Subject: High voltage battery module for home storage

Hello,

Our solar dealers want a home battery that can grow with the house. Please design a high voltage battery module that stacks on the floor, two to six in series, under a 12 kg control box. That box holds the contactors, precharge and breaker. We will draw the base and the box to fit your stacking faces.

Each module should store at least 3.5 kWh and deliver 35 A continuously. The inverter accepts 140 to 800 V from the whole stack. The control box must know every cell's voltage.

Two installers carry and stack the modules, so 45 kg is the limit. Footprint is at most 600 mm wide and 450 mm deep, and each module may add 270 mm to the stack. They will lower it up to 6 mm off its place. Modules arrive charged: no finger may reach a live contact, and earth must connect first. Stacked modules must lock together.

It stands in garages and sheltered yards: IP65 once stacked, and silent. A full discharge at 35 A may warm the cells by 10 K. A short circuit must be cleared inside the module, even at full stack voltage. If a cell fails with nobody near, the case must not burst, and a fire must be fought at once.

The front is white with an accent colour that we change from dealer to dealer.

We plan 30,000 modules a year, at a works cost below 800 euros including cells. We are a sheet metal and powder coating works. Nothing with cells, plastic or rubber can go through our oven. Our line staff may work on live parts up to 60 V only; one electrician makes any connection above that.

Regards,
Product management, home energy

**Design reasoning**

**1. What the stack asks of one module**

- Thirty-two LFP cells of 3.2 V and 40 Ah give 102.4 V and 4.1 kWh. Between 2.5 and 3.65 V a cell, two modules reach down to 160 V and six up to 701 V, inside the inverter's range.
- The cells weigh 32 x 0.85 = 27.2 kg. That leaves 17.8 kg for everything else.
- The lowest module carries five others and the control box: (5 x 40 + 12) x 9.81 = 2.1 kN.

**2. Two rows, each under 60 V**

One row of 32 cells would be about 776 mm long, against 600 allowed. Two rows of sixteen, side by side, are 400.5 mm long with their end plates. Each row peaks at 16 x 3.65 = 58.4 V, so line staff may build it. The fuse bridges the rows and goes in last, by the electrician.

The cells are 22 mm thick. With 27 mm cells and the connector at the rows' end, the module would be 620 mm wide. At 960,000 cells a year a can made to order is reasonable.

The fuse is rated 63 A, 750 V d.c. and 20 kA. It can break the whole stack's 701 V alone; the fault current is estimated at 3.5 kA.

**3. A steel sleeve, coated before anything goes in**

A box with a lid would put a gasket in the path of the stack's weight. I choose a sleeve with open ends: its walls run from top to bottom, and the cell block slides in from one end. It is welded and coated first, which suits the oven. An aluminium extrusion would do the same job in dearer metal, so the cost aim decides for steel.

- Tray and hood are pressed from 0.91 mm steel and welded onto a strip behind each seam. The long walls offer 2 x 536 x 0.91 = 975 mm2, or 2.2 MPa at 2.1 kN.
- A 1.21 mm frame closes in each end, round a 304 x 212 mm opening.
- Two hat-shaped rails, 14 mm high, straddle the tray's dimples and carry the block's weight to both frames.
- The block slides on 1.5 mm polycarbonate behind a steel foot.

**4. Holding cells that swell**

Foam spacers, 2 mm free and 1.5 fitted, press each row with about 80 kPa x 144 x 126 mm = 1.45 kN. With growth I allow for 5 kN. Threaded rods would each need setting and take 6 mm or so beside the row. Two stainless hoops of 0.6 x 19 mm, welded to length, set the row without adjustment. At 5 kN they see 5000 / (4 x 11.4) = 110 MPa.

Hollow aluminium end plates spread the load. Their walls are 3 mm thick, because 2 mm walls would reach an estimated 130 MPa at 5 kN, 0.76 of the guaranteed yield of 170 MPa. Arched aluminium links, laser welded to the poles, give as the cells move. Beside a link's 3 mm sight hole, 35 A crosses 28.9 mm2: 1.2 A/mm2.

**5. A connector that finds itself**

Cables between modules would need sealed plugs, which installers can leave half mated. I put a plug in a well under each module and a socket on top.

- Four steel horns round the socket enter the well 26 mm before the module seats. Their tips lean inwards and catch a miss of nearly 8 mm. They leave 0.5 mm of play, and the plug floats 1 mm each way.
- The housings meet only at 18 mm, when the horns have centred the module to within 1 mm.
- The earth pin's brass is 3 mm longer than that of the power pins, which end in 3 mm plastic caps. Signals touch last.
- A third pole takes the return current straight up, so both ends of the string reach the control box. The base bridges the two paths.
- Bosses on the hood, 4.5 mm high, nest in 5 mm dimples and bear no weight.
- Two steel plates at the back swing up and take the next module's lower screws.

**6. Ends that seal, lift and open**

A folded steel end would need seats and stiffeners added. A die-cast aluminium cover has ribs, screw stops and handle pockets in one piece. The stops hold 5 mm foam at 3.2 mm, a 36% squeeze. Hook-on handles, not in the model yet, grip behind four steel bridges, about 100 N each, and leave nothing projecting afterwards. Either cover comes off for service.

**7. Watching cells, gas and heat**

- Seventeen taps a row read all 32 cells. The monitor board stands on a bracket at the block's end.
- Cell vents open through slots into the head space. A relief valve opens at 4 kPa; until then the gas puts at most 352 x 237 mm x 0.004 = 334 N on an end cover, or 84 N a screw. Heat sets off an aerosol extinguisher under the hood.
- There is no fan. At 40 A the loss is estimated at 55 W; in an hour that is 198 kJ into 27 kg of cells, about 7 K.

**8. A front with changeable colour**

The white PC-ABS cover is screwed on from inside the sleeve. The accent is a separate strip that snaps over a ridge, so a new colour needs neither paint nor a new tool.

**Making**

- Case parts: press tools, welding, powder coat. Inside bend radii are about the sheet's thickness or more, and threads are masked.
- End covers: die casting, with draft and mostly 2.2 mm walls.
- Front, strip, link carriers, terminal posts, pin caps and connector housings: injection moulding; the caps are moulded onto the power pins first, then the housings round their power and earth contacts.
- End plates: one extrusion, sawn and drilled.
- Links, bars, tabs, feet, bracket, horns, lifting bridges and the plates at the back: progressive or compound dies.
- Hoops: bent from band and welded on a gauge.
- Circuit boards: etched, placed and reflow soldered.
- Spacers, liners and gaskets: steel-rule dies, with webs of 3 mm or more.
- Pins and socket contacts: turned brass, gold plated.
- Bought: cells, fuse, valve, extinguisher, thermistors, contact bands, signal contacts, fasteners.

**Assembly**

1. Weld and coat the sleeve.
2. Screw on the front from inside; snap in the strip; fit valve and extinguisher.
3. Stack each row, press it, slip on the hoops, weld the links.
4. Join the rows by their feet; add bracket and monitor board.
5. Slide the block in and bolt it to the rails.
6. Fit plug, socket, horns and cables.
7. Fit the fuse, then its boots.
8. Close the ends and test.

**Check against the brief**

- Energy: met, 4.1 kWh against 3.5.
- Stack voltage: met, 160 to 701 V within 140 to 800.
- 35 A: met; the fuse is rated 63 A, the contact bands 70 A; 2.2 A/mm2 in the 16 mm2 leads, 1.4 in the pins, 1.8 in the thinnest part of the socket barrels.
- Every cell read: met.
- Mass: met, 40 kg of 45.
- Footprint: met, 540 x 391 mm of 600 x 450, over the ribs and the valve at the back.
- Stack height: met, 240 mm each of 270. The socket stands 26 mm higher but enters the next well.
- 6 mm miss: met by geometry, nearly 8 mm.
- Earth first: missed if the plug sits twisted. At the contact bands earth leads by at least 3 - 0.8 = 2.2 mm. The earth pin's rounded tip touches its contact band up to 0.8 mm late; the power pins' brass starts at full width behind the caps. But that brass can graze its socket's lip 3.8 mm before the band's waist, 1.6 mm ahead of earth. It has to end over 1.6 mm further back, under longer caps.
- Touch: not shown at the sockets. A 12 mm ball stops 1.7 mm short of their brass, but the jointed test finger's narrower tip has to be tried in the 7.4 mm mouths; if it touches, they must be deeper. Met by geometry at the plug. Its collars alone stop a 12 mm ball 1.6 mm short of the power pins' brass, but a thin, tapered finger could touch one pole. The 3 mm caps prevent that: the gap round each is (11.4 - 5.7) / 2 = 2.85 mm. The jointed test finger's tip, rounded to a radius of 2 mm, sinks at most 1 mm into this gap and stays 3 - 1 = 2 mm short of the brass. Mated, the caps end 1.4 mm short of the bottom of the socket's bore.
- Locking: met, two plates a joint.
- Stack load: to be tested. The hood bears only over walls and end frames, not in the middle.
- IP65: to be tested, and only with both connectors mated.
- Warming: to be tested, about 7 K expected.
- Silence: met, nothing in the module runs.
- Short circuit: to be tested for the stack, missed inside a row. The fuse's rating leaves 7% of voltage in hand, but a short inside one row bypasses it. Before release, each cell needs a built-in fuse that breaks a row's 58.4 V but is slower than the 63 A fuse; it has to be worked out and tested with the cell maker, and adds cost and a little heat. The model doesn't have these fuses yet.
- Cell failure: to be tested, after working out the valve's flow against a failing cell's gas, and the 10 g of aerosol against the free space.
- Oven rule: met, only bare metal is coated.
- 60 V rule: met up to the fuse, 58.4 V a row. After it, up to 117 V lies open on the monitor board: that end has to be closed before the fuse goes in, and the electrician has to connect the test.
- Accent colour: met.
- Cost: not costed; it has to be, against 800 euros, before release. The steel sleeve, identical end plates and die-cut insulation serve it.
- Weak spot: the 5 kN from swelling cells is an allowance, not a measurement. At that load an end plate's wall carries about 8.3 kN along it and 6.2 Nm of bending between the webs: 8300 / 300 + 6200 / 150 = 69 MPa, 0.41 of the guaranteed yield. Aged cells have to be measured before release; if they push with more than 5 kN, plates and hoops have to be worked out again.

design.py (build123d, millimetres) builds the pieces and their assembly, and ends with product, the parts list, where each made piece names the folder of its shop programs. Its other words: joins: how the copies of a body hold; flexible: thin and springy; order: each copy with the way it comes from, and how far; part_of: the larger machine; carries: the load of its use; yearly: how many are made in a year; spec: the ratings, loads, sizes and flows of such a product; tools: tool points with their payload; harnesses: wires and cables with their ends, holds and runs, cut to length. Part 1 of 2:

FILE: design.py
"""Stackable battery module, 102.4 V, 40 Ah: 32 LFP cells in a welded steel sleeve with two ribbed end covers."""
from math import atan2, cos, radians, sin, tan

from build123d import *


ON = (Align.CENTER, Align.CENTER, Align.MIN)
UNDER = (Align.CENTER, Align.CENTER, Align.MAX)


def corners(length, width):
    return [(i * length / 2, j * width / 2) for j in (-1, 1) for i in (-1, 1)]


def spaced(count, pitch):
    return [(k - (count - 1) / 2) * pitch for k in range(count)]


CLEAR = {3: 3.2, 4: 4.5, 5: 5.5, 6: 6.6}

# Sleeve
WIDTH, DEPTH, HEIGHT = 536, 355, 240
SHEET, BEND_R = 0.91, 2.5
BACKING_W, SEAM_GAP = 24, 0.2  # the edges of tray and hood are welded onto a strip behind them
DIMPLES = corners(462, 210)
DIMPLE_D, DIMPLE_FLAT_D, DIMPLE_H, DIMPLE_R = 45, 25, 5, 3
BOSS_PLAY = 0.5  # the hood's bosses nest in the next tier's dimples and bear no weight
WELL_X, WELL_SIZE, WELL_H, WELL_R = 206, (65, 85), 30, 5
WELL_FLANGE = 8.5  # laps the tray's floor
BREATHER_X, BREATHER_Z, BREATHER_D, BREATHER_BORE, ORING_D, ORING_GROOVE = -120, 195, 32, 26, 2, 1.5  # in the back
BREATHER_HOLE = BREATHER_D + 0.3  # gland hole M32
TIER_XS, TIER_EDGE, TIER_SIZE, TIER_T = (-235, 235), 15, (24, 48), 1.9
STUD_X, STUD_EDGE, STUD_HEAD, STUD_L = 238, 85, 1.5, 14  # earth studs M6
NUT_H, NUT_THREAD = 10, 8.5  # blind weld nuts
STIFFENER_SIZE, STIFFENER_X = (344, 24), 153  # under the hood, beside the socket
TIE_SIZE, TIE_Y, EARTH_TIE_X = (8, 20), 60, 242  # bridges for cable ties
EXTINGUISHER_PITCH, EXTINGUISHER_EAR = 100, 1.5

# Ends
COVER_T, COVER_WALL, COVER_RIM, COVER_GAP, CAST_DRAFT = 9, 2.2, 3.5, 0.5, 3
RIB_YS, RIB_W, RIB_TOP_W, RIB_H, RIB_RAMP = spaced(20, 17.5), 9, 5, 2, 10
RIB_LONG, RIB_SHORT = 200, 112
COVER_SCREWS = corners(320, 152)
POCKET_SIZE, POCKET_R, POCKET_H = (26, 38), 9, 6.5
SINK_D, SINK_H = 10, 3
COVER_HOLE = 5.8  # at the face; its draft leaves 5.2 at the frame
BEAM_SIZE, BEAM_H, BEAM_PITCH = (298, 3.4), 16, 184  # inner ribs that keep the long edges on the gasket
LEDGE_T, LIFT_PAD = 3, (60, 0.3, 4)  # a lift goes from bridge to ledge, and from pad to hood, past the screws
TOOTHED_T = 0.5  # washers that earth each cover through its lower screws
BRIDGE_SIZE, BRIDGE_T, BRIDGE_HOLE, BRIDGE_SINK = (24.8, 19.5), 2.66, 5.2, 9
FRAME_T, OPENING, STOP_D = 1.21, (304, 212, 3), 8
SEAL, END_SEALED, STACK_SEALED = 5, 3.2, 3  # foam, free and fitted
FRAME_X = WIDTH / 2 - COVER_T - END_SEALED
INSIDE_L = 2 * (FRAME_X - FRAME_T)
INSIDE = (DEPTH - 2 * SHEET, HEIGHT - 2 * SHEET)
COVER_SIZE = tuple(v - 2 * COVER_GAP for v in INSIDE)

# Front cover
FRONT_T, FRONT_R, FRONT_WALL, DRAFT = 17, 15, 2.5, 1
FRONT_H = HEIGHT - 1.2  # clear of the next tier's cover
RIDGE_X, RIDGE_W, RIDGE_H, RIDGE_R = 108, 20, 13, 12
STRIP_W, STRIP_T, STRIP_PLAY = 10, 2, 0.2
BARB, BARB_Z = 0.6, 3
FRONT_BOSSES = [(x, z) for x in (-243, 243, 0) for z in (50, -50)]
FRONT_SCREWS = FRONT_BOSSES[:-1]  # beyond or above the cells; the last boss only rests on the wall
RUBBER, RUBBER_FITTED = 2, 1.55  # washers under these screws

# Cell block, all of it
CELLS, CELL_T, CELL_W, CELL_H, FILM = 16, 22, 148, 130, 0.5
POLE_Y, POLE_D, POLE_H, VENT = 52, 14, 2, (16, 10)
SPACER_T, SPACER_FITTED = 2, 1.5  # foam: it presses the row, and takes up the cells' tolerance and swelling
END_T, FLOOR_T = 1, 1.5
PITCH = CELL_T + SPACER_FITTED
ROW_L, ROW_W = CELLS * PITCH - SPACER_FITTED + 2 * END_T, CELL_W + 2 * FILM
CELL_XS = spaced(CELLS, -PITCH)
BLOCK_X, ROW_Y = -33, 75.5
PLATE_T, PLATE_H, PLATE_R, PLATE_WALL, WEB_W, WEB_YS = 12, 110, 3, 3, 10, (-50.5, -20.5, 20.5, 50.5)
PLATE_Z, PLATE_RELIEF = 10, 8  # creepage from the end cell's lower and upright edges
BLOCK_L = ROW_L + 2 * PLATE_T
STRAP_T, STRAP_W, STRAP_LAP, STRAP_STRETCH, STRAP_ZS = 0.6, 19, 30, 0.2, (35, 95)
RAIL_SIZE, RAIL_Y, RAIL_H, RAIL_T, RAIL_FLANGE, RAIL_R, RAIL_BOLT_PITCH = (INSIDE_L, 80), 103, 14, 1.52, 11, 1.5, 63
FOOT_T, FOOT_L, FOOT_W, FOOT_H, FOOT_SCREW_Z, FOOT_BOLT_X, FOOT_NOTCH = 1.9, 288, 20, 24, 16, 13, (100, 5)
FOOT_BOLT_YS = [side * RAIL_Y + y for side in (-1, 1) for y in spaced(2, RAIL_BOLT_PITCH)]
RAIL_HOLES = [(BLOCK_X + x, y) for x, y in corners(BLOCK_L + 2 * FOOT_BOLT_X, RAIL_BOLT_PITCH)]  # close to the rail's legs
CELL_Z = SHEET + RAIL_H + FLOOR_T
LINK_SIZE, LINK_T, ARCH, SIGHT_D, BAR_W = (42, 22), 1.52, 3.5, 3, 20
TERMINAL_OUT, TERMINAL_Y, POST_D, POST_FLANGE = 14, (WEB_YS[2] + WEB_YS[3]) / 2, 17, 3
POST_H = CELL_H + POLE_H - PLATE_H
INSERT_L, INSERT_FLATS, INSERT_THREAD, INSERT_FLANGE = 13, 10, 10.5, (14, 1.5)
FUSE_TAG_T, WASHER_T, LUG_WASHER_T, POST_WASHER_T, RAIL_WASHER_T = 2, 1.5, 1.2, 0.8, 1.6
LUG_T = 0.7  # the power cables' tube lugs have longer palms up to 2 thick, for which the screws allow
BOARD_T = 1.6
CARRIER_W, CARRIER_T, CARRIER_H, BED_T = 134, 1.6, 7, POLE_H + LINK_T - BOARD_T
PEG_XS, PEG_D, PEG_HEAD = spaced(3, 7 * PITCH), 3, (5, 0.8)
DRIFT = 1  # each way along the row: slots in feet and output bars, and the carrier's windows, allow for it
SENSE_W, SENSE_NOSE = 44, 16
TAB_SIZE, TAB_NECK, TAB_T, TAB_X, TAB_Y = (4, 30), (1, 21), 0.3, 8, 32
TAPS = [(x, (-1) ** k) for k, x in enumerate([CELL_XS[0], *spaced(CELLS - 1, -PITCH), CELL_XS[-1]])]
TABS = [(x + TAB_X * (0 < k < CELLS), side) for k, (x, side) in enumerate(TAPS)]
THERMISTOR_TAPS = (5, CELLS - 5)
THERMISTORS = [(TAPS[k][0] - TAB_X, TAPS[k][1]) for k in THERMISTOR_TAPS]
MONITOR_SIZE, MONITOR_Z, STANDOFF_H = (216, 84), 65, 10
MONITOR_XS, DATA_YS = (-58, 58), (2, 18)  # headers for the sense and the data leads
MONITOR_HOLES = [(x, y) for y in (-36, 36) for x in (-102, 0, 102)]
BRACKET_SIZE, BRACKET_T, PAD_D, PAD_H, STANDOFF_D = (220, 84), 1.52, 13, 1.5, 4.2
WING_W, WING_L, WING_Y, WING_SLOT, WING_SLOT_Z = 24, 47, 15, (8, 3), 36
PAD_YS = [side * ROW_Y + y for side in (-1, 1) for y in WEB_YS[1:3]]

# Stacking connector; heights count from the face on which two tiers meet
FLANGE_SIZE, FLANGE_T, FLANGE_SCREWS = (54, 72), 3, corners(42, 60)
SHROUD_SIZE, SHROUD_R, SHROUD_WALL = (33, 58), 10, 2.5
POLES = [(5, y) for y in spaced(3, 16)]  # return, earth, cell string
PIN_D, PIN_TIP_R, PIN_L, EARTH_PIN_L = 5.7, 1.5, 15.5, 18.5
STUB_NECK, STUB_HEAD = (2.4, 1), (3.4, 1)  # the power pins' ends, inside their caps
COLLAR_D, COLLAR_BORE, LEAD_IN, KEY_POCKET = 14.2, 11.4, 0.7, (7, 3)
SIGNAL_X, SIGNAL_PITCH, SIGNAL_D, SIGNAL_TAIL, SIGNAL_BLOCK = -8, 4.5, 3, 14, (6, 20, 2)
SIGNAL_PIN_L, SIGNAL_SOCKET_L = 5, 17.5
SIGNALS = [(SIGNAL_X, y) for y in spaced(4, SIGNAL_PITCH)]
BARRIER_T, BARRIER_H, CUTOUT = 1.8, 28, (29, 51, 8)
GUIDE_T, GUIDE_PLAY = 1.9, 0.5
HORN_W, HORN_TIP_W, HORN_KNEE, HORN_L, HORN_ANGLE, HORN_NOTCH = 20, 4, 12.3, 11, 40, (11, 14)
SHOULDER_D, PLUG_SHOULDER, SOCKET_SHOULDER, FLOAT = 6, 5, 7, 1
FOAM = 3  # gasket under each flange
PLUG_DECK, PLUG_FLOOR, SOCKET_FLOOR = WELL_H - PLUG_SHOULDER, WELL_H, SOCKET_SHOULDER - GUIDE_T
PLUG_RIM = SOCKET_FLOOR + STACK_SEALED
NOSE_D, NOSE_H, MOUTH_D = 10.4, 21, 6.8
SEAT_D, SEAT_L, SEAT_WALL, SHANK_D, SHANK_L, NECK_D, NECK_ZS = 9, 8, 1.7, 10.5, 20, 7.5, (-6, -4)
LUG_THREAD, LUG_DRILL = 10, 13  # M5 in each contact's back
BARREL_D, BARREL_L, BORE_D, BORE_L, LIP_L = 8.2, 18, 6.2, 13, 0.8
BAND_D, BAND_L, BAND_T, BAND_WAIST = 6.5, 6, 0.15, 5.3


def grown(size, by):
    return size[0] + 2 * by, size[1] + 2 * by


def flat(size, radius, thickness, holes=(), d=0, window=None):
    """A flat rectangle with round corners, holes, and a window (length, width, radius)."""
    with BuildPart() as piece:
        with BuildSketch():
            RectangleRounded(*size, radius)
            if holes:
                with Locations(*holes):
                    Circle(d / 2, mode=Mode.SUBTRACT)
            if window:
                RectangleRounded(*window, mode=Mode.SUBTRACT)
        extrude(amount=thickness)
    return piece.part


def shroud(by):
    return *grown(SHROUD_SIZE, by), SHROUD_R + by


# ---- Case

def channel(inset, bossed):
    """All that lies within the outer (inset 0) or inner face of a sleeve half, with its bosses or dimples."""
    slope = atan2(DIMPLE_H, (DIMPLE_D - DIMPLE_FLAT_D) / 2)
    way, high = (-1, DIMPLE_H - BOSS_PLAY) if bossed else (1, DIMPLE_H)
    top = DIMPLE_FLAT_D / 2 + way * inset * tan(slope / 2)
    with BuildPart() as body:
        with Locations((0, 0, inset)):
            Box(WIDTH + 20, DEPTH - 2 * inset, HEIGHT / 2 + 10 - inset, align=ON)
        fillet(body.edges().filter_by(Axis.X).group_by(Axis.Z)[0], BEND_R + SHEET - inset)
        with Locations(*[Plane((x, y, inset), z_dir=(0, 0, way)) for x, y in DIMPLES]):
            Cone(top + high / tan(slope), top, high, align=ON, mode=Mode.ADD if bossed else Mode.SUBTRACT)
        swell = inset if bossed else SHEET - inset
        for z, radius in ((inset, DIMPLE_R + swell), (inset + way * high, DIMPLE_R + SHEET - swell)):
            fillet([e for e in body.edges() if e.is_closed and abs(e.center().Z - z) < 0.01], radius)
    return body.part


def front_holes(hood):
    return [(x, HEIGHT / 2 - abs(z)) for x, z in FRONT_SCREWS if (z > 0) == hood]


def sleeve_half(bossed, back):
    """A channel with its back wall toward +y (back 1) or -y."""
    with BuildPart() as half:
        add(channel(0, bossed))
        add(channel(SHEET, bossed), mode=Mode.SUBTRACT)
        Box(WIDTH, 2 * DEPTH, HEIGHT - SEAM_GAP, mode=Mode.INTERSECT)
        for side, places in ((back, [(x, TIER_EDGE) for x in TIER_XS]), (-back, front_holes(bossed))):
            with BuildSketch(Plane.XZ), Locations(*places):
                Circle(CLEAR[4] / 2)
            extrude(amount=-side * DEPTH, mode=Mode.SUBTRACT)
    return half.part


def make_tray():
    with BuildPart() as tray:
        add(sleeve_half(bossed=False, back=1))
        with BuildSketch(), Locations((WELL_X, 0)):
            RectangleRounded(*WELL_SIZE, WELL_R)
        extrude(amount=SHEET, mode=Mode.SUBTRACT)
    return tray.part


def make_hood():
    """Lies on its top, as it is pressed."""
    with BuildPart() as hood:
        add(sleeve_half(bossed=True, back=-1))
        with BuildSketch(), Locations((WELL_X, 0)):  # seat of the socket
            RectangleRounded(*CUTOUT)
            with Locations(*FLANGE_SCREWS):
                Circle(CLEAR[4] / 2)
        extrude(amount=SHEET, mode=Mode.SUBTRACT)
        with BuildSketch(Plane.XZ), Locations((BREATHER_X, HEIGHT - BREATHER_Z)):
            Circle(BREATHER_HOLE / 2)
        extrude(amount=DEPTH, mode=Mode.SUBTRACT)
    return hood.part


def make_backing_strip():
    """Lines the walls of tray and hood up, backs their weld, and spaces the end frames."""
    return flat((INSIDE_L, BACKING_W), 1, SHEET)


def cup(by):
    """All that lies under the well's inner (by 0) or outer face."""
    with BuildPart() as body:
        with BuildSketch(Plane.XY.offset(SHEET + by)):
            RectangleRounded(*grown(WELL_SIZE, by), WELL_R + by)
        extrude(amount=WELL_H - SHEET)
        with Locations((0, 0, SHEET + by)):
            Box(*grown(WELL_SIZE, 2 * WELL_H), 10 + by, align=UNDER)
        fillet([e for face in body.faces() for root in face.inner_wires() for e in root.edges()], BEND_R + SHEET - by)
        fillet(body.edges().group_by(Axis.Z)[-1], BEND_R + by)
    return body.part


def make_well():
    with BuildPart() as well:
        add(cup(SHEET))
        add(cup(0), mode=Mode.SUBTRACT)
        add(flat(grown(WELL_SIZE, WELL_FLANGE), WELL_R + WELL_FLANGE, 2 * WELL_H), mode=Mode.INTERSECT)
        with BuildSketch(Plane.XY.offset(WELL_H)):
            RectangleRounded(*CUTOUT)
            with Locations(*FLANGE_SCREWS):
                Circle(CLEAR[4] / 2)
        extrude(amount=SHEET, mode=Mode.SUBTRACT)
    return well.part


def make_end_frame():
    return flat(INSIDE, BEND_R, FRAME_T, COVER_SCREWS, CLEAR[4], OPENING)


def make_end_gasket():
    return flat(grown(INSIDE, -0.1), BEND_R, SEAL, COVER_SCREWS, STOP_D, (OPENING[0] - 2, *OPENING[1:]))


def hat(length, width, thickness=SHEET, holes=()):
    leg, low, high = (width - thickness) / 2, thickness / 2, RAIL_H - thickness / 2
    toe = width / 2 + RAIL_FLANGE
    with BuildPart() as section:
        with BuildLine(Plane.YZ) as middle:
            FilletPolyline((-toe, low), (-leg, low), (-leg, high), (leg, high), (leg, low), (toe, low), radius=RAIL_R + thickness / 2)
        with BuildSketch(Plane.XZ.offset(toe)), Locations((0, low)):
            Rectangle(length, thickness)
        sweep(path=middle.line)
        if holes:
            with Locations(*holes):
                Hole(CLEAR[6] / 2)
    return section.part


def make_rail():
    """Straddles the dimples and carries the cells' weight to both end frames, which butt against it."""
    return hat(*RAIL_SIZE, RAIL_T, RAIL_HOLES)


def make_hood_stiffener():
    """Holds the socket up against the next tier's plug and seal."""
    return hat(*STIFFENER_SIZE)


def make_tie_bridge():
    return hat(*TIE_SIZE)


def make_end_cover():
    lower, upper = COVER_SCREWS[:2], COVER_SCREWS[2:]
    face, back, floor = (Plane.XY.offset(COVER_T - v) for v in (0, COVER_WALL, POCKET_H))
    with BuildPart() as cover:
        with BuildSketch():
            RectangleRounded(*COVER_SIZE, BEND_R)
        extrude(amount=COVER_T, taper=CAST_DRAFT / 2)
        with BuildSketch() as hollow:  # the rim and a land round each screw press on the gasket
            Rectangle(*grown(COVER_SIZE, -COVER_RIM))
            with Locations(*upper):
                Rectangle(*grown(POCKET_SIZE, COVER_WALL), mode=Mode.SUBTRACT)
            fillet([v for v in hollow.vertices() if abs(v.X) < upper[1][0]], POCKET_R + COVER_WALL)
            fillet(hollow.vertices().group_by(lambda v: abs(v.X))[-1], 2)
        extrude(amount=COVER_T - COVER_WALL, taper=CAST_DRAFT, mode=Mode.SUBTRACT)
        with BuildSketch(back), Locations(*lower):
            Circle(SINK_D / 2 + 3)
        extrude(amount=COVER_WALL - COVER_T, taper=CAST_DRAFT)
        with BuildSketch(back), GridLocations(0, BEAM_PITCH, 1, 2):
            RectangleRounded(*BEAM_SIZE, 1.5)
        extrude(amount=-BEAM_H, taper=CAST_DRAFT)
        fillet([e for e in cover.edges() if back.contains(e.center())], 1)
        pad_l, pad_t, pad_h = LIFT_PAD
        with BuildSketch(), Locations((0, COVER_SIZE[1] / 2)), GridLocations(COVER_SIZE[0] - pad_l - 10, 0, 2, 1):
            Rectangle(pad_l, 2 * pad_t)
        extrude(amount=pad_h, taper=CAST_DRAFT / 2)
        with BuildSketch(), Locations(*COVER_SCREWS):  # stops against the frame
            Circle(STOP_D / 2)
        extrude(amount=-END_SEALED, taper=CAST_DRAFT)
        for y in RIB_YS:
            length = RIB_LONG if y in RIB_YS[2:-2] else RIB_SHORT
            with BuildSketch(face), Locations((y, 0)):
                Rectangle(RIB_W, length)
            with BuildSketch(face.offset(RIB_H)), Locations((y, 0)):
                Rectangle(RIB_TOP_W, length - 2 * RIB_RAMP)
            loft(ruled=True)
        with BuildSketch(face), Locations(*upper):  # a carrying handle hooks in here, behind the bridge
            RectangleRounded(*POCKET_SIZE, POCKET_R)
        extrude(amount=-POCKET_H, taper=CAST_DRAFT, mode=Mode.SUBTRACT)
        with BuildSketch(floor), Locations(*upper):  # the bridge's seat
            Rectangle(POCKET_SIZE[0] + 1, STOP_D)
        extrude(amount=POCKET_H - BRIDGE_T, taper=CAST_DRAFT)
        with BuildSketch(floor), Locations(*upper), Locations((0, (BRIDGE_SIZE[1] + LEDGE_T) / 2)):
            Rectangle(POCKET_SIZE[0] + 1, LEDGE_T)
        extrude(amount=POCKET_H - 1, taper=CAST_DRAFT)
        with BuildSketch(face), Locations(*lower):
            Circle(SINK_D / 2)
        extrude(amount=-SINK_H, taper=CAST_DRAFT, mode=Mode.SUBTRACT)
        with BuildSketch(face), Locations(*COVER_SCREWS):
            Circle(COVER_HOLE / 2)
        extrude(amount=-COVER_T - END_SEALED, taper=CAST_DRAFT / 2, mode=Mode.SUBTRACT)
    return cover.part


def make_lifting_bridge():
    with BuildPart() as bridge:
        add(flat(BRIDGE_SIZE, 1.5, BRIDGE_T))
        with Locations((0, 0, BRIDGE_T)):
            CounterSinkHole(BRIDGE_HOLE / 2, BRIDGE_SINK / 2, counter_sink_angle=90)
    return bridge.part


def make_tier_plate():
    """Hangs down as delivered; once the next tier is seated, it is swung up and takes that tier's lower screw."""
    return flat(TIER_SIZE, 5, TIER_T, [(0, -TIER_EDGE), (0, TIER_EDGE)], CLEAR[4] + 0.5)


# ---- Front

def front_body(inset):
    """All that lies within the front cover's outer (inset 0) or inner face."""
    half, face, crest = WIDTH / 2 - inset, FRONT_T - inset, FRONT_T + RIDGE_H
    ridge, lean = RIDGE_W / 2 - inset, tan(radians(DRAFT))
    with BuildPart() as body:
        with BuildSketch(Plane.XZ) as plan:
            Polygon((-half, 0), (half, 0), (half - face * lean, face), (RIDGE_X + ridge + 1, face), (RIDGE_X + ridge, crest),
                    (RIDGE_X - ridge, crest), (RIDGE_X - ridge - 1, face), (face * lean - half, face), align=None)
            left, *roots, right = plan.vertices().group_by(Axis.Y)[1].sort_by(Axis.X)
            fillet([left, right], FRONT_R - inset)
            fillet([v for v in plan.vertices() if any(v.distance_to(root) < 0.01 for root in roots)], RIDGE_R + inset)
        extrude(amount=HEIGHT, both=True)
        with BuildSketch():
            Rectangle(2 * WIDTH, FRONT_H - 2 * inset)
        extrude(amount=crest, taper=DRAFT, mode=Mode.INTERSECT)
        ends = body.faces().sort_by(Axis.Y)
        fillet([e for f in (ends[0], ends[-1]) for e in f.edges() if e.center().Z > 0.1], 0.8)
    return body.part


STRIP_END = FRONT_H / 2 - (FRONT_T + RIDGE_H) * tan(radians(DRAFT))
CATCH_SIZE = (STRIP_W + 2 * STRIP_PLAY, BARB_Z + 0.1)
CATCHES = [Plane((RIDGE_X, end * (STRIP_END - STRIP_T - BARB - STRIP_PLAY), FRONT_T + CATCH_SIZE[1] / 2), (1, 0, 0), (0, end, 0)) for end in (-1, 1)]


def make_front_cover():
    inner, groove = FRONT_T - FRONT_WALL, FRONT_T + RIDGE_H - STRIP_T
    land = 2 * (STRIP_END - STRIP_T)
    with BuildPart() as room:
        Box(WIDTH, HEIGHT, inner, align=ON)
        with BuildSketch(Plane.XY.offset(inner)):
            Rectangle(WIDTH, land - 2 * STRIP_T)
        extrude(amount=groove - FRONT_WALL - inner, taper=DRAFT)
        add(front_body(FRONT_WALL), mode=Mode.INTERSECT)
    with BuildPart() as channel_for_strip:
        with BuildSketch(Plane.XZ), Locations((RIDGE_X, FRONT_T)):
            half, open_half = CATCH_SIZE[0] / 2, CATCH_SIZE[0] / 2 + STRIP_PLAY
            Polygon((-half, 0), (half, 0), (open_half, RIDGE_H), (-open_half, RIDGE_H), align=None)
        extrude(amount=HEIGHT, both=True)
        with BuildSketch(Plane.XY.offset(FRONT_T)):
            Rectangle(WIDTH, land)
        extrude(amount=groove - FRONT_T, taper=DRAFT, mode=Mode.SUBTRACT)
    with BuildPart() as cover:
        add(front_body(0))
        add(room, mode=Mode.SUBTRACT)
        add(channel_for_strip, mode=Mode.SUBTRACT)
        with Locations(*CATCHES):
            Box(*CATCH_SIZE, STRIP_T, align=ON, mode=Mode.SUBTRACT)
        with BuildSketch(Plane.XY.offset(inner)), Locations(*[(x, 0) for x, _ in FRONT_BOSSES[::2]]):  # ribs between the bosses
            Rectangle(1.5, 2 * FRONT_BOSSES[0][1])
        extrude(amount=-7, taper=DRAFT)
        with BuildSketch(Plane.XY.offset(inner)), Locations(*FRONT_BOSSES):
            Circle(4)
        extrude(amount=-inner, taper=DRAFT)
        with Locations(*FRONT_BOSSES):
            Cone(1.6, 1.45, inner, align=ON, mode=Mode.SUBTRACT)
    return cover.part


def make_strip():
    """Wraps the ridge; a barb on each return snaps into the front cover."""
    leg = STRIP_END - STRIP_T
    half = [(STRIP_END, RIDGE_H), (STRIP_END, STRIP_PLAY), (leg, STRIP_PLAY), (leg - BARB, BARB_Z - 0.6), (leg - BARB, BARB_Z), (leg, BARB_Z), (leg, RIDGE_H - STRIP_T)]
    with BuildPart() as strip:
        with BuildSketch() as side:
            Polygon(*half[::-1], *[(-x, y) for x, y in half], align=None)
            fillet(side.vertices().group_by(Axis.Y)[-1], 1.5)
        extrude(amount=STRIP_W, taper=DRAFT / 2)
    return strip.part


# ---- Cell block

def make_spacer():
    return flat(grown((CELL_W, CELL_H), -2), 2, SPACER_T)


def make_end_liner():
    return flat((CELL_W, CELL_H), 0.5, END_T)


def make_side_liner():
    """Runs on past the end cells, into the end plates' reliefs."""
    return flat((ROW_L + 2 * PLATE_RELIEF - 1, CELL_H), PLATE_RELIEF, FILM)


def make_floor_liner():
    """Thick enough to be the skid on which the row slides in, behind its steel foot."""
    return flat((BLOCK_L, ROW_W), PLATE_R, FLOOR_T)


def vents():
    with BuildSketch() as slots, Locations(*[(x, 0) for x in CELL_XS]):
        SlotOverall(*VENT, rotation=90)
    return slots.sketch


def make_top_liner():
    with BuildPart() as liner:
        with BuildSketch():
            RectangleRounded(ROW_L, CARRIER_W, 2)
            add(vents(), mode=Mode.SUBTRACT)
        extrude(amount=FILM)
    return liner.part


def make_end_plate():
    """A hollow profile; x = 0 bears on the row."""
    walls = [PLATE_T - ROW_W / 2, *[y + side * WEB_W / 2 for y in WEB_YS for side in (-1, 1)], ROW_W / 2 - PLATE_T]
    with BuildPart() as plate:
        with BuildSketch(Plane.XY.offset(PLATE_Z)) as section:
            Rectangle(PLATE_T, ROW_W, align=(Align.MIN, Align.CENTER))
            fillet(section.vertices().group_by(Axis.X)[-1], PLATE_R)
            with GridLocations(0, ROW_W, 1, 2):
                Circle(PLATE_RELIEF, mode=Mode.SUBTRACT)
            fillet([v for v in section.vertices() if v.X < PLATE_RELIEF + 0.1], 0.5)
            for a, b in zip(walls[::2], walls[1::2]):
                with Locations((PLATE_T / 2, (a + b) / 2)):
                    RectangleRounded(PLATE_T - 2 * PLATE_WALL, b - a, 2, mode=Mode.SUBTRACT)
        extrude(amount=PLATE_H - PLATE_Z)
        with Locations(*[Plane(at, z_dir=(1, 0, 0)) for at in PLATE_M5]):
            Hole(2.5)
        with Locations(*PLATE_M4):
            CounterBoreHole(1.65, 2, *PLATE_M4_DEPTHS)
    return plate.part


PLATE_M5 = [(PLATE_T, y, z) for y, z in zip(WEB_YS, (FOOT_SCREW_Z, MONITOR_Z, MONITOR_Z, FOOT_SCREW_Z))]
PLATE_M4, PLATE_M4_DEPTHS = [(PLATE_T / 2, y, PLATE_H) for y in WEB_YS], (11, 14)
STRAP_X, STRAP_Y, STRAP_R = (BLOCK_L - STRAP_STRETCH + STRAP_T) / 2, (ROW_W + STRAP_T) / 2, PLATE_R + STRAP_T / 2
LAP_X = -STRAP_X - STRAP_T - 0.02
STRAP_PATH = [(-STRAP_X, 0), (-STRAP_X, STRAP_Y), (STRAP_X, STRAP_Y), (STRAP_X, -STRAP_Y), (-STRAP_X, -STRAP_Y),
              (-STRAP_X, -6), (LAP_X, -1), (LAP_X, STRAP_LAP)]


def make_strap():
    """A hoop, welded shut on a gauge and proof loaded; it is slipped over the over-pressed row, and sets that row's length."""
    with BuildPart() as strap:
        with BuildLine() as middle:
            FilletPolyline(*STRAP_PATH, radius=STRAP_R)
        with BuildSketch(Plane((*STRAP_PATH[0], 0), (1, 0, 0), (0, 1, 0))):
            Rectangle(STRAP_T, STRAP_W)
        sweep(path=middle.line)
    return strap.part


FOOT_SCREW_YS = [side * ROW_Y + y for side in (-1, 1) for y in WEB_YS[::3]]


def make_block_foot():
    with BuildPart() as foot:
        with BuildLine(Plane.XZ) as middle:
            FilletPolyline((FOOT_T / 2, FOOT_H), (FOOT_T / 2, FOOT_T / 2), (FOOT_W, FOOT_T / 2), radius=1.5 * FOOT_T)
        with BuildSketch(Plane.XY.offset(FOOT_H)):
            Rectangle(FOOT_T, FOOT_L, align=(Align.MIN, Align.CENTER))
        sweep(path=middle.line)
        Box(2 * FOOT_W, *FOOT_NOTCH, align=ON, mode=Mode.SUBTRACT)  # clears the well
        with BuildSketch(), Locations(*[(FOOT_BOLT_X, y) for y in FOOT_BOLT_YS]):
            SlotCenterToCenter(2 * DRIFT, CLEAR[6])
        extrude(amount=FOOT_T, mode=Mode.SUBTRACT)
        with Locations(Plane.YZ), Locations(*[(y, FLOOR_T + FOOT_SCREW_Z) for y in FOOT_SCREW_YS]):
            Hole(CLEAR[5] / 2)
    return foot.part


def make_link_carrier(staked=True):
    """Lies clear under the links; its pegs are heat staked over the sense board."""
    deck = Plane.XY.offset(CARRIER_T)
    with BuildPart() as carrier:
        with BuildSketch():
            RectangleRounded(ROW_L, CARRIER_W, 2)
            add(vents(), mode=Mode.SUBTRACT)
            for x in CELL_XS:
                with Locations((x, -POLE_Y), (x, POLE_Y)):
                    RectangleRounded(POLE_D + 1 + 2 * DRIFT, POLE_D + 1, 1, mode=Mode.SUBTRACT)
        extrude(amount=CARRIER_T)
        with BuildSketch(deck):
            Rectangle(ROW_L, SENSE_W)
            add(vents(), mode=Mode.SUBTRACT)
        extrude(amount=BED_T - CARRIER_T)
        with BuildSketch(deck), GridLocations(0, CARRIER_W - 3, 1, 2):
            Rectangle(ROW_L - 4, 1.5)
        extrude(amount=CARRIER_H - CARRIER_T, taper=DRAFT)
        with BuildSketch(deck), Locations(*[(x, -side * POLE_Y) for x, side in TAPS[1:-1]]):  # barriers between the links
            Rectangle(1.5, CARRIER_W - 3 - 2 * POLE_Y)
        extrude(amount=CARRIER_H - CARRIER_T, taper=DRAFT)
        head_d, head_h = PEG_HEAD
        with BuildSketch(Plane.XY.offset(BED_T)), Locations(*[(x, 0) for x in PEG_XS]):
            Circle(PEG_D / 2)
        extrude(amount=BOARD_T if staked else BOARD_T + head_h * (head_d / PEG_D) ** 2, taper=DRAFT / 2)
        if staked:
            with Locations(*[(x, 0, BED_T + BOARD_T) for x in PEG_XS]):
                Cylinder(head_d / 2, head_h, align=ON)
    return carrier.part


def make_link():
    """The arch gives as the cells breathe."""
    end, z = LINK_SIZE[0] / 2, LINK_T / 2
    with BuildPart() as link:
        with BuildLine(Plane.XZ) as middle:
            FilletPolyline((-end, z), (-ARCH, z), (0, z + ARCH), (ARCH, z), (end, z), radius=1.5 * LINK_T)
        with BuildSketch(Plane.YZ.offset(-end)), Locations((0, z)):
            Rectangle(LINK_SIZE[1], LINK_T)
        sweep(path=middle.line)
        with GridLocations(PITCH, 0, 2, 1):
            Hole(SIGHT_D / 2)
    return link.part


def make_output_bar():
    """From a row's end pole, at the origin, to its M6 terminal."""
    x, y = ROW_L / 2 + TERMINAL_OUT - CELL_XS[0], TERMINAL_Y - POLE_Y
    near, half = (PITCH - LINK_SIZE[0]) / 2, BAR_W / 2
    with BuildPart() as bar:
        with BuildSketch() as outline:
            Polygon((near, y - half), (x + half, y - half), (x + half, y + half), (near + BAR_W, y + half),
                    (near + BAR_W, LINK_SIZE[1] / 2), (near, LINK_SIZE[1] / 2), align=None)
            fillet(outline.vertices(), 3)
            Circle(SIGHT_D / 2, mode=Mode.SUBTRACT)
            with Locations((x, y)):
                SlotCenterToCenter(2 * DRIFT, CLEAR[6], mode=Mode.SUBTRACT)
        extrude(amount=LINK_T)
    return bar.part


POST_SCREWS = [(PLATE_T / 2 - TERMINAL_OUT, y - TERMINAL_Y) for y in WEB_YS[2:]]


def make_terminal_post():
    """Moulded round its insert, whose flange stands proud: the bolt clamps metal only."""
    with BuildPart() as post:
        with BuildSketch(), Locations((-1.5, 0)):
            RectangleRounded(24, 42, 3)
        extrude(amount=POST_FLANGE, taper=DRAFT)
        with BuildSketch(Plane.XY.offset(POST_FLANGE)):
            Circle(POST_D / 2)
        extrude(amount=POST_H - POST_FLANGE - INSERT_FLANGE[1], taper=DRAFT / 2)
        fillet([e for e in post.edges() if e.is_closed and abs(e.center().Z - POST_FLANGE) < 0.01], 1)
        with BuildSketch():
            Circle(POST_D / 2 - POST_FLANGE)
        extrude(amount=POST_H - INSERT_L - POST_FLANGE, taper=DRAFT, mode=Mode.SUBTRACT)
        add(make_terminal_insert(tapped=False).moved(Pos(0, 0, POST_H)), mode=Mode.SUBTRACT)
        with Locations(*POST_SCREWS):
            Hole(CLEAR[4] / 2)
    return post.part


def make_sense_tab():
    """Its long neck bends sideways, and spares the solder."""
    with BuildPart() as tab:
        with BuildSketch() as outline:
            Rectangle(*TAB_SIZE)
            Rectangle(TAB_SIZE[0], TAB_NECK[1], mode=Mode.SUBTRACT)
            Rectangle(*TAB_NECK)
            fillet(outline.vertices(), 0.7)
        extrude(amount=TAB_T)
    return tab.part


def make_sense_board():
    with BuildPart() as board:
        with BuildSketch():
            with Locations((SENSE_NOSE / 2, 0)):
                RectangleRounded(ROW_L + SENSE_NOSE, SENSE_W, 2)
            add(vents(), mode=Mode.SUBTRACT)
            with Locations(*[(x, 0) for x in PEG_XS]):
                Circle(CLEAR[3] / 2, mode=Mode.SUBTRACT)
        extrude(amount=BOARD_T)
    return board.part


def make_monitor_board():
    return flat(MONITOR_SIZE, 2, BOARD_T, MONITOR_HOLES, CLEAR[3])


WING_X = BRACKET_SIZE[0] / 2 + 2.5 * BRACKET_T


def make_board_bracket():
    """Four embossed pads stand it off the straps; the power leads are tied to its two wings."""
    with BuildPart() as bracket:
        with BuildLine(Plane.XZ) as middle:
            FilletPolyline((-WING_X, WING_L), (-WING_X, BRACKET_T / 2), (WING_X, BRACKET_T / 2), (WING_X, WING_L), radius=1.5 * BRACKET_T)
        with BuildSketch(Plane.XY.offset(WING_L)), Locations((-WING_X, WING_Y)):
            Rectangle(BRACKET_T, WING_W)
        sweep(path=middle.line)
        fillet(bracket.edges().filter_by(Axis.X).group_by(Axis.Z)[-1], 3)
        with BuildSketch(Plane.YZ), Locations((WING_Y, WING_SLOT_Z)):
            SlotOverall(*WING_SLOT)
        extrude(amount=BRACKET_SIZE[0], both=True, mode=Mode.SUBTRACT)
        add(flat(BRACKET_SIZE, 3, BRACKET_T, MONITOR_HOLES, STANDOFF_D))
        for z, mode in ((0, Mode.ADD), (BRACKET_T, Mode.SUBTRACT)):
            with Locations(*[(y, 0, z) for y in PAD_YS]):
                Cone(PAD_D / 2, PAD_D / 2 + PAD_H, PAD_H, align=UNDER, mode=mode)
        with Locations(*[(y, 0) for y in PAD_YS]):
            Hole(CLEAR[5] / 2)
    return bracket.part


# ---- Stacking connector

def contact_seats(floor):
    """The back of either housing, from its flange's face: a boss for each contact, and barriers between the lugs."""
    x, pitch = POLES[2]
    with BuildPart() as seats:
        with BuildSketch(), Locations(*POLES):
            Circle(SEAT_D / 2 + SEAT_WALL)
        extrude(amount=floor + SEAT_L, taper=DRAFT / 2)
        with BuildSketch(), Locations((SIGNAL_X, 0)):
            RectangleRounded(*SIGNAL_BLOCK)
        extrude(amount=SEAT_L, taper=DRAFT / 2)
        with BuildSketch():
            with Locations((x, -pitch / 2), (x, pitch / 2)):
                Rectangle(pitch, BARRIER_T)
            with Locations((x - pitch / 2, 0)):
                Rectangle(BARRIER_T, 3 * pitch)
        extrude(amount=floor + BARRIER_H, taper=DRAFT / 2)
    return seats.part


def make_plug_housing():
    """Moulded round its pins, each deep in a collar that is narrower than a finger. It floats on its shoulder screws."""
    deck, rim, depth = Plane.XY.offset(PLUG_DECK), Plane.XY.offset(PLUG_RIM), PLUG_DECK - PLUG_RIM
    pocket = POLES[0][0], SHROUD_WALL + (KEY_POCKET[1] - SHROUD_SIZE[1]) / 2
    with BuildPart() as plug:
        with BuildSketch(deck):
            RectangleRounded(*shroud(0))
        extrude(amount=-depth, taper=DRAFT / 2)
        with BuildSketch(rim):
            RectangleRounded(*shroud(-SHROUD_WALL))
        extrude(amount=depth, taper=DRAFT / 2, mode=Mode.SUBTRACT)
        with BuildSketch(deck), Locations(*POLES):
            Circle(COLLAR_D / 2)
        extrude(amount=-depth, taper=DRAFT / 2)
        with BuildSketch(deck), Locations(pocket):
            Rectangle(*grown(KEY_POCKET, 1.5))
        extrude(amount=-depth, taper=DRAFT / 2)
        with BuildSketch(rim), Locations(pocket):
            Rectangle(*KEY_POCKET)
        extrude(amount=depth, taper=DRAFT / 2, mode=Mode.SUBTRACT)
        with BuildSketch(deck) as flange:
            Rectangle(*FLANGE_SIZE)
            for size, angle in zip(FLANGE_SIZE, (0, 90)):  # room for the tips of the guide's horns
                with PolarLocations(size / 2, 2, angle):
                    Rectangle(*HORN_NOTCH, mode=Mode.SUBTRACT)
            fillet(flange.vertices(), 2.5)
        extrude(amount=FLANGE_T, taper=DRAFT)
        add(contact_seats(PLUG_FLOOR - PLUG_DECK).moved(deck.location))
        with BuildSketch(deck), Locations(*POLES):
            Circle(COLLAR_BORE / 2 + 2)
        extrude(amount=PLUG_FLOOR - PLUG_DECK + 2, taper=DRAFT)
        with BuildSketch(rim), Locations(*POLES):
            Circle(COLLAR_BORE / 2)
        extrude(amount=PLUG_FLOOR - PLUG_RIM, taper=DRAFT / 2, mode=Mode.SUBTRACT)
        with Locations(rim), Locations(*POLES):
            Cone(COLLAR_BORE / 2 + LEAD_IN, COLLAR_BORE / 2 - LEAD_IN, 2 * LEAD_IN, align=ON, mode=Mode.SUBTRACT)
        add([seat * contact(PIN_D, PIN_L) for seat in PIN_SEATS], mode=Mode.SUBTRACT)
        for places, d in ((SIGNALS, SIGNAL_D), (FLANGE_SCREWS, SHOULDER_D + 2 * FLOAT)):
            with Locations(*places):
                Hole(d / 2)
    return plug.part


def make_socket_housing():
    """Moulded round its contacts. Three noses centre the plug's collars, and their narrow mouths keep a finger out."""
    deck, block_h = Plane.XY.offset(SOCKET_FLOOR), PLUG_DECK - 1 - SOCKET_FLOOR
    with BuildPart() as socket:
        with BuildSketch(deck.offset(-FLANGE_T)):
            RectangleRounded(*FLANGE_SIZE, 4)
        extrude(amount=FLANGE_T, taper=DRAFT)
        add(contact_seats(0).moved(deck.location * Rot(180, 0, 0)))
        with BuildSketch(deck), Locations((SIGNAL_X, 0)):
            RectangleRounded(*SIGNAL_BLOCK)
        extrude(amount=block_h, taper=DRAFT / 2)
        with Locations(deck), Locations(*POLES):
            Cone(NOSE_D / 2, NOSE_D / 2 - 0.2, NOSE_H, align=ON)
        chamfer(socket.edges().group_by(Axis.Z)[-1], LEAD_IN)
        add([seat * contact(BARREL_D, BARREL_L) for seat in BARREL_SEATS], mode=Mode.SUBTRACT)
        with Locations(deck.offset(BARREL_L)), Locations(*POLES):
            Cone(MOUTH_D / 2, MOUTH_D / 2 + 0.3, NOSE_H - BARREL_L, align=ON, mode=Mode.SUBTRACT)
        with Locations(deck), Locations(*SIGNALS):
            Cone(SIGNAL_D / 2, SIGNAL_D / 2 + 0.22, block_h, align=ON, mode=Mode.SUBTRACT)
        for places, d in ((SIGNALS, SIGNAL_D), (FLANGE_SCREWS, SHOULDER_D + 0.6)):
            with Locations(*places):
                Hole(d / 2)
    return socket.part


HORNS = [(90 * k, WELL_SIZE[k % 2] / 2 - GUIDE_PLAY - GUIDE_T / 2) for k in range(4)]
GUIDE_HOLE, GUIDE_WINDOW = SHOULDER_D + 0.4, shroud(1.8)


def horn(x):
    way = Vector(-sin(radians(HORN_ANGLE)), 0, cos(radians(HORN_ANGLE)))
    knee, root = Vector(x, 0, HORN_KNEE), x - 3 * GUIDE_T
    with BuildPart() as arm:
        with BuildLine() as middle:
            FilletPolyline((root, 0, GUIDE_T / 2), (x, 0, GUIDE_T / 2), knee, knee + way * HORN_L, radius=1.5 * GUIDE_T)
        with BuildSketch(Plane.YZ.offset(root)), Locations((0, GUIDE_T / 2)):
            Rectangle(HORN_W, GUIDE_T)
        sweep(path=middle.line)
        with BuildSketch(Plane(knee, way, way.cross(Vector(0, 1, 0)))):
            Polygon((GUIDE_T, HORN_W / 2), (HORN_L, HORN_TIP_W / 2), (HORN_L, HORN_W / 2), align=None)
            mirror(about=Plane.XZ)
        extrude(amount=GUIDE_T, both=True, mode=Mode.SUBTRACT)
    return arm.part


def make_socket_guide():
    """Four steel horns stand over the socket and lead the next tier in by its well before the housings meet."""
    horns = [Rot(0, 0, angle) * horn(x) for angle, x in HORNS]
    with BuildPart() as guide:
        add(flat(FLANGE_SIZE, 4, GUIDE_T, FLANGE_SCREWS, GUIDE_HOLE, GUIDE_WINDOW))
        add(horns)
    return guide.part


def contact(d, length):
    """Shank, knurled seat and nose. The housing locks in the knurl and in the neck across it."""
    shank, seat, neck, (low, high) = SHANK_D / 2, SEAT_D / 2, NECK_D / 2, NECK_ZS
    with BuildPart() as piece:
        with BuildSketch(Plane.XZ):
            Polygon((0, -SHANK_L), (shank, -SHANK_L), (shank, -SEAT_L), (seat, -SEAT_L), (seat, low), (neck, low), (neck, high), (seat, high),
                    (seat, 0), (d / 2, 0), (d / 2, length), (0, length), align=None)
        revolve()
    return piece.part


def tapped_contact(d, length):
    with BuildPart() as piece:
        add(contact(d, length))
        with Locations(Plane((0, 0, -SHANK_L), z_dir=(0, 0, -1))):
            CounterBoreHole(2.1, 2.5, LUG_THREAD, LUG_DRILL)
    return piece.part


def cap_stub():
    """Stands on a power pin's end; the cap locks behind its head."""
    (neck_d, neck_l), (head_d, head_l) = STUB_NECK, STUB_HEAD
    with BuildPart() as stub:
        Cylinder(neck_d / 2, neck_l + head_l, align=ON)
        with Locations((0, 0, neck_l)):
            Cylinder(head_d / 2, head_l, align=ON)
    return stub.part


def make_power_pin():
    with BuildPart() as pin:
        add(tapped_contact(PIN_D, PIN_L))
        add(cap_stub().moved(Pos(0, 0, PIN_L)))
    return pin.part


def make_pin_cap():
    """Moulded onto a power pin, as far out as the earth pin's tip; it keeps a finger off the brass."""
    with BuildPart() as cap:
        Cone(PIN_D / 2, PIN_D / 2 - 0.05, EARTH_PIN_L - PIN_L, align=ON)
        fillet(cap.edges().sort_by(Axis.Z)[-1], PIN_TIP_R)
        add(cap_stub(), mode=Mode.SUBTRACT)
    return cap.part


def make_earth_pin():
    with BuildPart() as pin:
        add(tapped_contact(PIN_D, EARTH_PIN_L))
        fillet(pin.edges().sort_by(Axis.Z)[-1], PIN_TIP_R)
    return pin.part


def make_socket_contact():
    """A barrel with a recess for its contact band."""
    with BuildPart() as socket:
        add(tapped_contact(BARREL_D, BARREL_L))
        with Locations((0, 0, BARREL_L)):
            Hole(BORE_D / 2, BORE_L)
        with Locations((0, 0, BARREL_L - LIP_L)):
            Cylinder(BAND_D / 2, BAND_L, align=UNDER, mode=Mode.SUBTRACT)
    return socket.part


def make_flange_gasket():
    return flat(grown(FLANGE_SIZE, 0.5), 4, FOAM, FLANGE_SCREWS, SHOULDER_D, CUTOUT)


def make_stack_seal():
    """Lies under the rim of the next tier's shroud."""
    *size, radius = shroud(1.5)
    return flat(size, radius, SEAL, window=shroud(-3.6))


# ---- Bought parts

def make_cell():
    """The round pole is plus."""
    with BuildPart() as cell:
        add(flat((CELL_T, CELL_W), 1.5, CELL_H))
        with BuildSketch(Plane.XY.offset(CELL_H)):
            with Locations((0, POLE_Y)):
                Circle(POLE_D / 2)
            with Locations((0, -POLE_Y)):
                Rectangle(POLE_D, POLE_D)
        extrude(amount=POLE_H)
        with BuildSketch(Plane.XY.offset(CELL_H)):
            SlotOverall(*grown(VENT, -1), rotation=90)
        extrude(amount=-0.5, mode=Mode.SUBTRACT)
    return cell.part


def make_fuse():
    pitch = 2 * (ROW_Y - TERMINAL_Y)
    with BuildPart() as fuse:
        add(flat((15, pitch + 16), 2, FUSE_TAG_T, [(0, y) for y in spaced(2, pitch)], CLEAR[6]))
        with Locations((0, 0, FUSE_TAG_T / 2)):
            Cylinder(10.5, 54, rotation=(90, 0, 0))
    return fuse.part


def make_extinguisher():
    with BuildPart() as unit:
        add(flat((EXTINGUISHER_PITCH + 14, 20), 3, EXTINGUISHER_EAR, [(x, 0) for x in spaced(2, EXTINGUISHER_PITCH)], CLEAR[4]))
        add(flat((80, 50), 6, 18))
    return unit.part


def make_breather():
    with BuildPart() as breather:
        with BuildSketch():
            RegularPolygon(20.5, 6, major_radius=False)
        extrude(amount=3)
        Cylinder(20, 6, align=ON)
        add(make_round(BREATHER_D + 2.7 * ORING_D, ORING_GROOVE, BREATHER_D), mode=Mode.SUBTRACT)
        add(make_round(BREATHER_D, 10, BREATHER_BORE, align=UNDER))
    return breather.part


def make_terminal_insert(tapped=True):
    with BuildPart() as insert:
        with BuildSketch():
            RegularPolygon(INSERT_FLATS / 2, 6, major_radius=False)
        extrude(amount=-INSERT_L)
        add(make_round(POST_D, 2.5, INSERT_FLATS - 1).moved(Pos(0, 0, 4 - INSERT_L)), mode=Mode.SUBTRACT)
        add(make_round(*INSERT_FLANGE, align=UNDER))
        if tapped:
            Hole(3, INSERT_THREAD)
    return insert.part


def make_terminal_boot():
    """Pushed onto the bolt's head; the lug or fuse tag leaves toward +x."""
    with BuildPart() as boot:
        add(make_round(24, 11, 21, 9.5).moved(Pos(0, 0, -1)))
        with Locations((12, 0, -1)):
            Box(12, 12, 9.5, align=ON, mode=Mode.SUBTRACT)
        Cylinder(6.5, 8.5, align=ON)
        with BuildSketch():
            RegularPolygon(4.9, 6, major_radius=False)
        extrude(amount=8.5, mode=Mode.SUBTRACT)
    return boot.part


def make_contact_band():
    """Drawn free: its waist is narrower than the pin. Its slits are left out."""
    outside = [(BAND_D / 2, 0), (BAND_D / 2, -1), (BAND_WAIST / 2 + BAND_T, -BAND_L / 2), (BAND_D / 2, 1 - BAND_L), (BAND_D / 2, 0.2 - BAND_L)]
    with BuildPart() as band:
        with BuildSketch(Plane.XZ):
            Polygon(*outside, *[(r - BAND_T, z) for r, z in outside[::-1]], align=None)
        revolve()
    return band.part


def make_screw(d, length, head_d, head_h, key=0, dome=0, shoulder=0):
    with BuildPart() as screw:
        Cylinder(head_d / 2, head_h, align=ON)
        if dome:
            fillet(screw.edges().sort_by(Axis.Z)[-1], dome)
        Cylinder(d / 2, length, align=UNDER)
        if shoulder:
            Cylinder(SHOULDER_D / 2, shoulder, align=UNDER)
        if key:
            with BuildSketch(Plane.XY.offset(head_h)):
                RegularPolygon(key / 2, 6, major_radius=False)
            extrude(amount=-0.6 * head_h, mode=Mode.SUBTRACT)
    return screw.part


def make_countersunk_screw(d, length, key):
    with BuildPart() as screw:
        Cone(d / 2, 1.12 * d, 0.62 * d, align=UNDER)
        Cylinder(d / 2, length, align=UNDER)
        with BuildSketch():
            RegularPolygon(key / 2, 6, major_radius=False)
        extrude(amount=-0.45 * d, mode=Mode.SUBTRACT)
    return screw.part


def make_hexagon(d, flats, height, length=0):
    """A bolt, or without a length a nut."""
    with BuildPart() as piece:
        with BuildSketch():
            RegularPolygon(flats / 2, 6, major_radius=False)
        extrude(amount=height)
        if length:
            Cylinder(d / 2, length, align=UNDER)
        else:
            Hole(d / 2)
    return piece.part


def make_round(d, height, bore=0, depth=None, align=ON):
    with BuildPart() as piece:
        Cylinder(d / 2, height, align=align)
        if bore:
            Cylinder(bore / 2, depth or height, align=align, mode=Mode.SUBTRACT)
    return piece.part


def make_weld_part(d, height, flange_d, flange_t, bore=0, depth=None):
    """A stud or blind nut on a welding flange."""
    with BuildPart() as piece:
        add(make_round(flange_d, flange_t, bore))
        add(make_round(d, height, bore, depth))
    return piece.part


def make_weld_pillar():
    """Its welding flange is at the closed end."""
    with BuildPart() as pillar:
        add(make_weld_part(7, NUT_H, 14, 1))
        with Locations((0, 0, NUT_H)):
            Hole(2, NUT_THREAD)
    return pillar.part


def make_signal_socket():
    with BuildPart() as socket:
        Cylinder(SIGNAL_D / 2, SIGNAL_TAIL, align=UNDER)
        add(make_round(2.6, SIGNAL_SOCKET_L, 1.6))
    return socket.part


def make_signal_pin():
    with BuildPart() as pin:
        Cylinder(SIGNAL_D / 2, SIGNAL_TAIL, align=ON)
        Cylinder(0.8, SIGNAL_PIN_L, align=UNDER)
    return pin.part


# ---- Places

FLIP, TURN = Rot(180, 0, 0), Rot(0, 0, 180)
BOTH = [Location(), TURN]
ACROSS, ALONG = Plane.YZ.location, Plane.XZ.location
ENDS = [way * Pos(FRAME_X, 0, HEIGHT / 2) * ACROSS for way in BOTH]
SINKS = [end * Pos(x, y, END_SEALED + COVER_T - SINK_H) for end in ENDS for x, y in COVER_SCREWS[:2]]
FRONT = Pos(0, -DEPTH / 2, HEIGHT / 2) * ALONG
BLOCK = Pos(BLOCK_X, 0, CELL_Z)
ROWS = [BLOCK * way * Pos(0, -ROW_Y) for way in BOTH]
FEET = [BLOCK * way * Pos(BLOCK_L / 2, 0, -FLOOR_T) for way in BOTH]
TERMINALS = [row * Pos(end * (ROW_L / 2 + TERMINAL_OUT), TERMINAL_Y, CELL_H + POLE_H) * way for row in ROWS for end, way in zip((1, -1), BOTH)]
CLAMPED = [at * Pos(0, 0, LINK_T + t) for at, t in zip(TERMINALS, (LUG_T, FUSE_TAG_T, FUSE_TAG_T, LUG_T))]
BOLT_HEADS = [at * Pos(0, 0, WASHER_T) * Rot(0, 0, angle) for at, angle in zip(CLAMPED, (0, -90, 90, 0))]
BRACKET = BLOCK * Pos(BLOCK_L / 2 + PAD_H, 0, MONITOR_Z) * ACROSS
PLUG, SOCKET = Pos(WELL_X, 0, 0), Pos(WELL_X, 0, HEIGHT)
PIN_SEATS, BARREL_SEATS = [Pos(x, y, PLUG_FLOOR) * FLIP for x, y in POLES], [Pos(x, y, SOCKET_FLOOR) for x, y in POLES]
LUGS = [place * seat * Pos(0, 0, -SHANK_L) * FLIP for place, seats in ((PLUG, PIN_SEATS), (SOCKET, BARREL_SEATS)) for seat in seats]
LEAD_X = WELL_X + POLES[0][0]
TIES = [*[Pos(x, y, HEIGHT - SHEET) * FLIP for x, y in ((LEAD_X, -TIE_Y), (LEAD_X, TIE_Y), (EARTH_TIE_X, TIE_Y))], Pos(EARTH_TIE_X, RAIL_Y, SHEET + RAIL_H)]

EXTINGUISHER = Pos(BLOCK_X, 0, HEIGHT - SHEET - NUT_H) * FLIP
EARS = [EXTINGUISHER * Pos(x, 0) for x in spaced(2, EXTINGUISHER_PITCH)]


def on_back(x, z, out=0):
    return Pos(x, DEPTH / 2 + out, z) * Rot(-90, 0, 0)


def in_back(x, z):
    return on_back(x, z, -SHEET) * FLIP


STUDS = [in_back(STUD_X, z) * Pos(0, 0, STUD_HEAD) for z in (STUD_EDGE, HEIGHT - STUD_EDGE)]
BLIND_NUTS = [*[(f"End frame-{k + 1}", end * Pos(x, y, -FRAME_T) * FLIP) for k, end in enumerate(ENDS) for x, y in COVER_SCREWS],
              *[("Well-1", PLUG * Pos(x, y, WELL_H + SHEET)) for x, y in FLANGE_SCREWS],
              *[("Tray-1", in_back(x, TIER_EDGE)) for x in TIER_XS],
              *[("Hood-1", in_back(x, HEIGHT - TIER_EDGE)) for x in TIER_XS],
              *[("Hood-1", SOCKET * Pos(x, y, -SHEET) * FLIP) for x, y in FLANGE_SCREWS]]

if __name__ == "__main__":
    frame, gasket, cover, bridge, rail = make_end_frame(), make_end_gasket(), make_end_cover(), make_lifting_bridge(), make_rail()
    cell, spacer, plate, strap, side_liner = make_cell(), make_spacer(), make_end_plate(), make_strap(), make_side_liner()
    carrier, link, bar, post, tab = make_link_carrier(), make_link(), make_output_bar(), make_terminal_post(), make_sense_tab()
    blind_nut, socket_contact = make_weld_part(7, NUT_H, 14, 1, 4, NUT_THREAD), make_socket_contact()
    button_screw, short_screw = make_screw(5, 10, 9.5, 2.75, 3, 2.2), make_screw(4, 8, 7.6, 2.2, 2.5, 1.8)
    washer_m6, sense_level = make_round(14, WASHER_T, 6.4), CELL_H + POLE_H + LINK_T
    assembly = Compound(children=[
        make_tray(),  # Tray-1
        Pos(0, 0, HEIGHT) * FLIP * make_hood(),  # Hood-1
        *[way * in_back(0, HEIGHT / 2) * make_backing_strip() for way in BOTH],  # Backing strip
        PLUG * make_well(),  # Well-1
        *[Pos(0, y, SHEET) * rail for y in (-RAIL_Y, RAIL_Y)],  # Rail
        *[Pos(x, y + rail_y, SHEET + RAIL_H - RAIL_T) * FLIP * flat((10, 10), 0.5, 5, [(0, 0)], 6) for rail_y in (-RAIL_Y, RAIL_Y) for x, y in RAIL_HOLES],  # Rail nut
        *[place * make_tie_bridge() for place in TIES],  # Tie bridge
        Pos(STIFFENER_X, 0, HEIGHT - SHEET) * Rot(0, 0, 90) * FLIP * make_hood_stiffener(),  # Hood stiffener-1
        *[end * Pos(0, 0, -FRAME_T) * frame for end in ENDS],  # End frame
        *[place * blind_nut for _, place in BLIND_NUTS],  # Blind nut
        *[end * gasket for end in ENDS],  # End gasket
        *[end * Pos(0, 0, END_SEALED) * cover for end in ENDS],  # End cover
        *[end * Pos(x, y, END_SEALED + COVER_T - BRIDGE_T) * bridge for end in ENDS for x, y in COVER_SCREWS[2:]],  # Lifting bridge
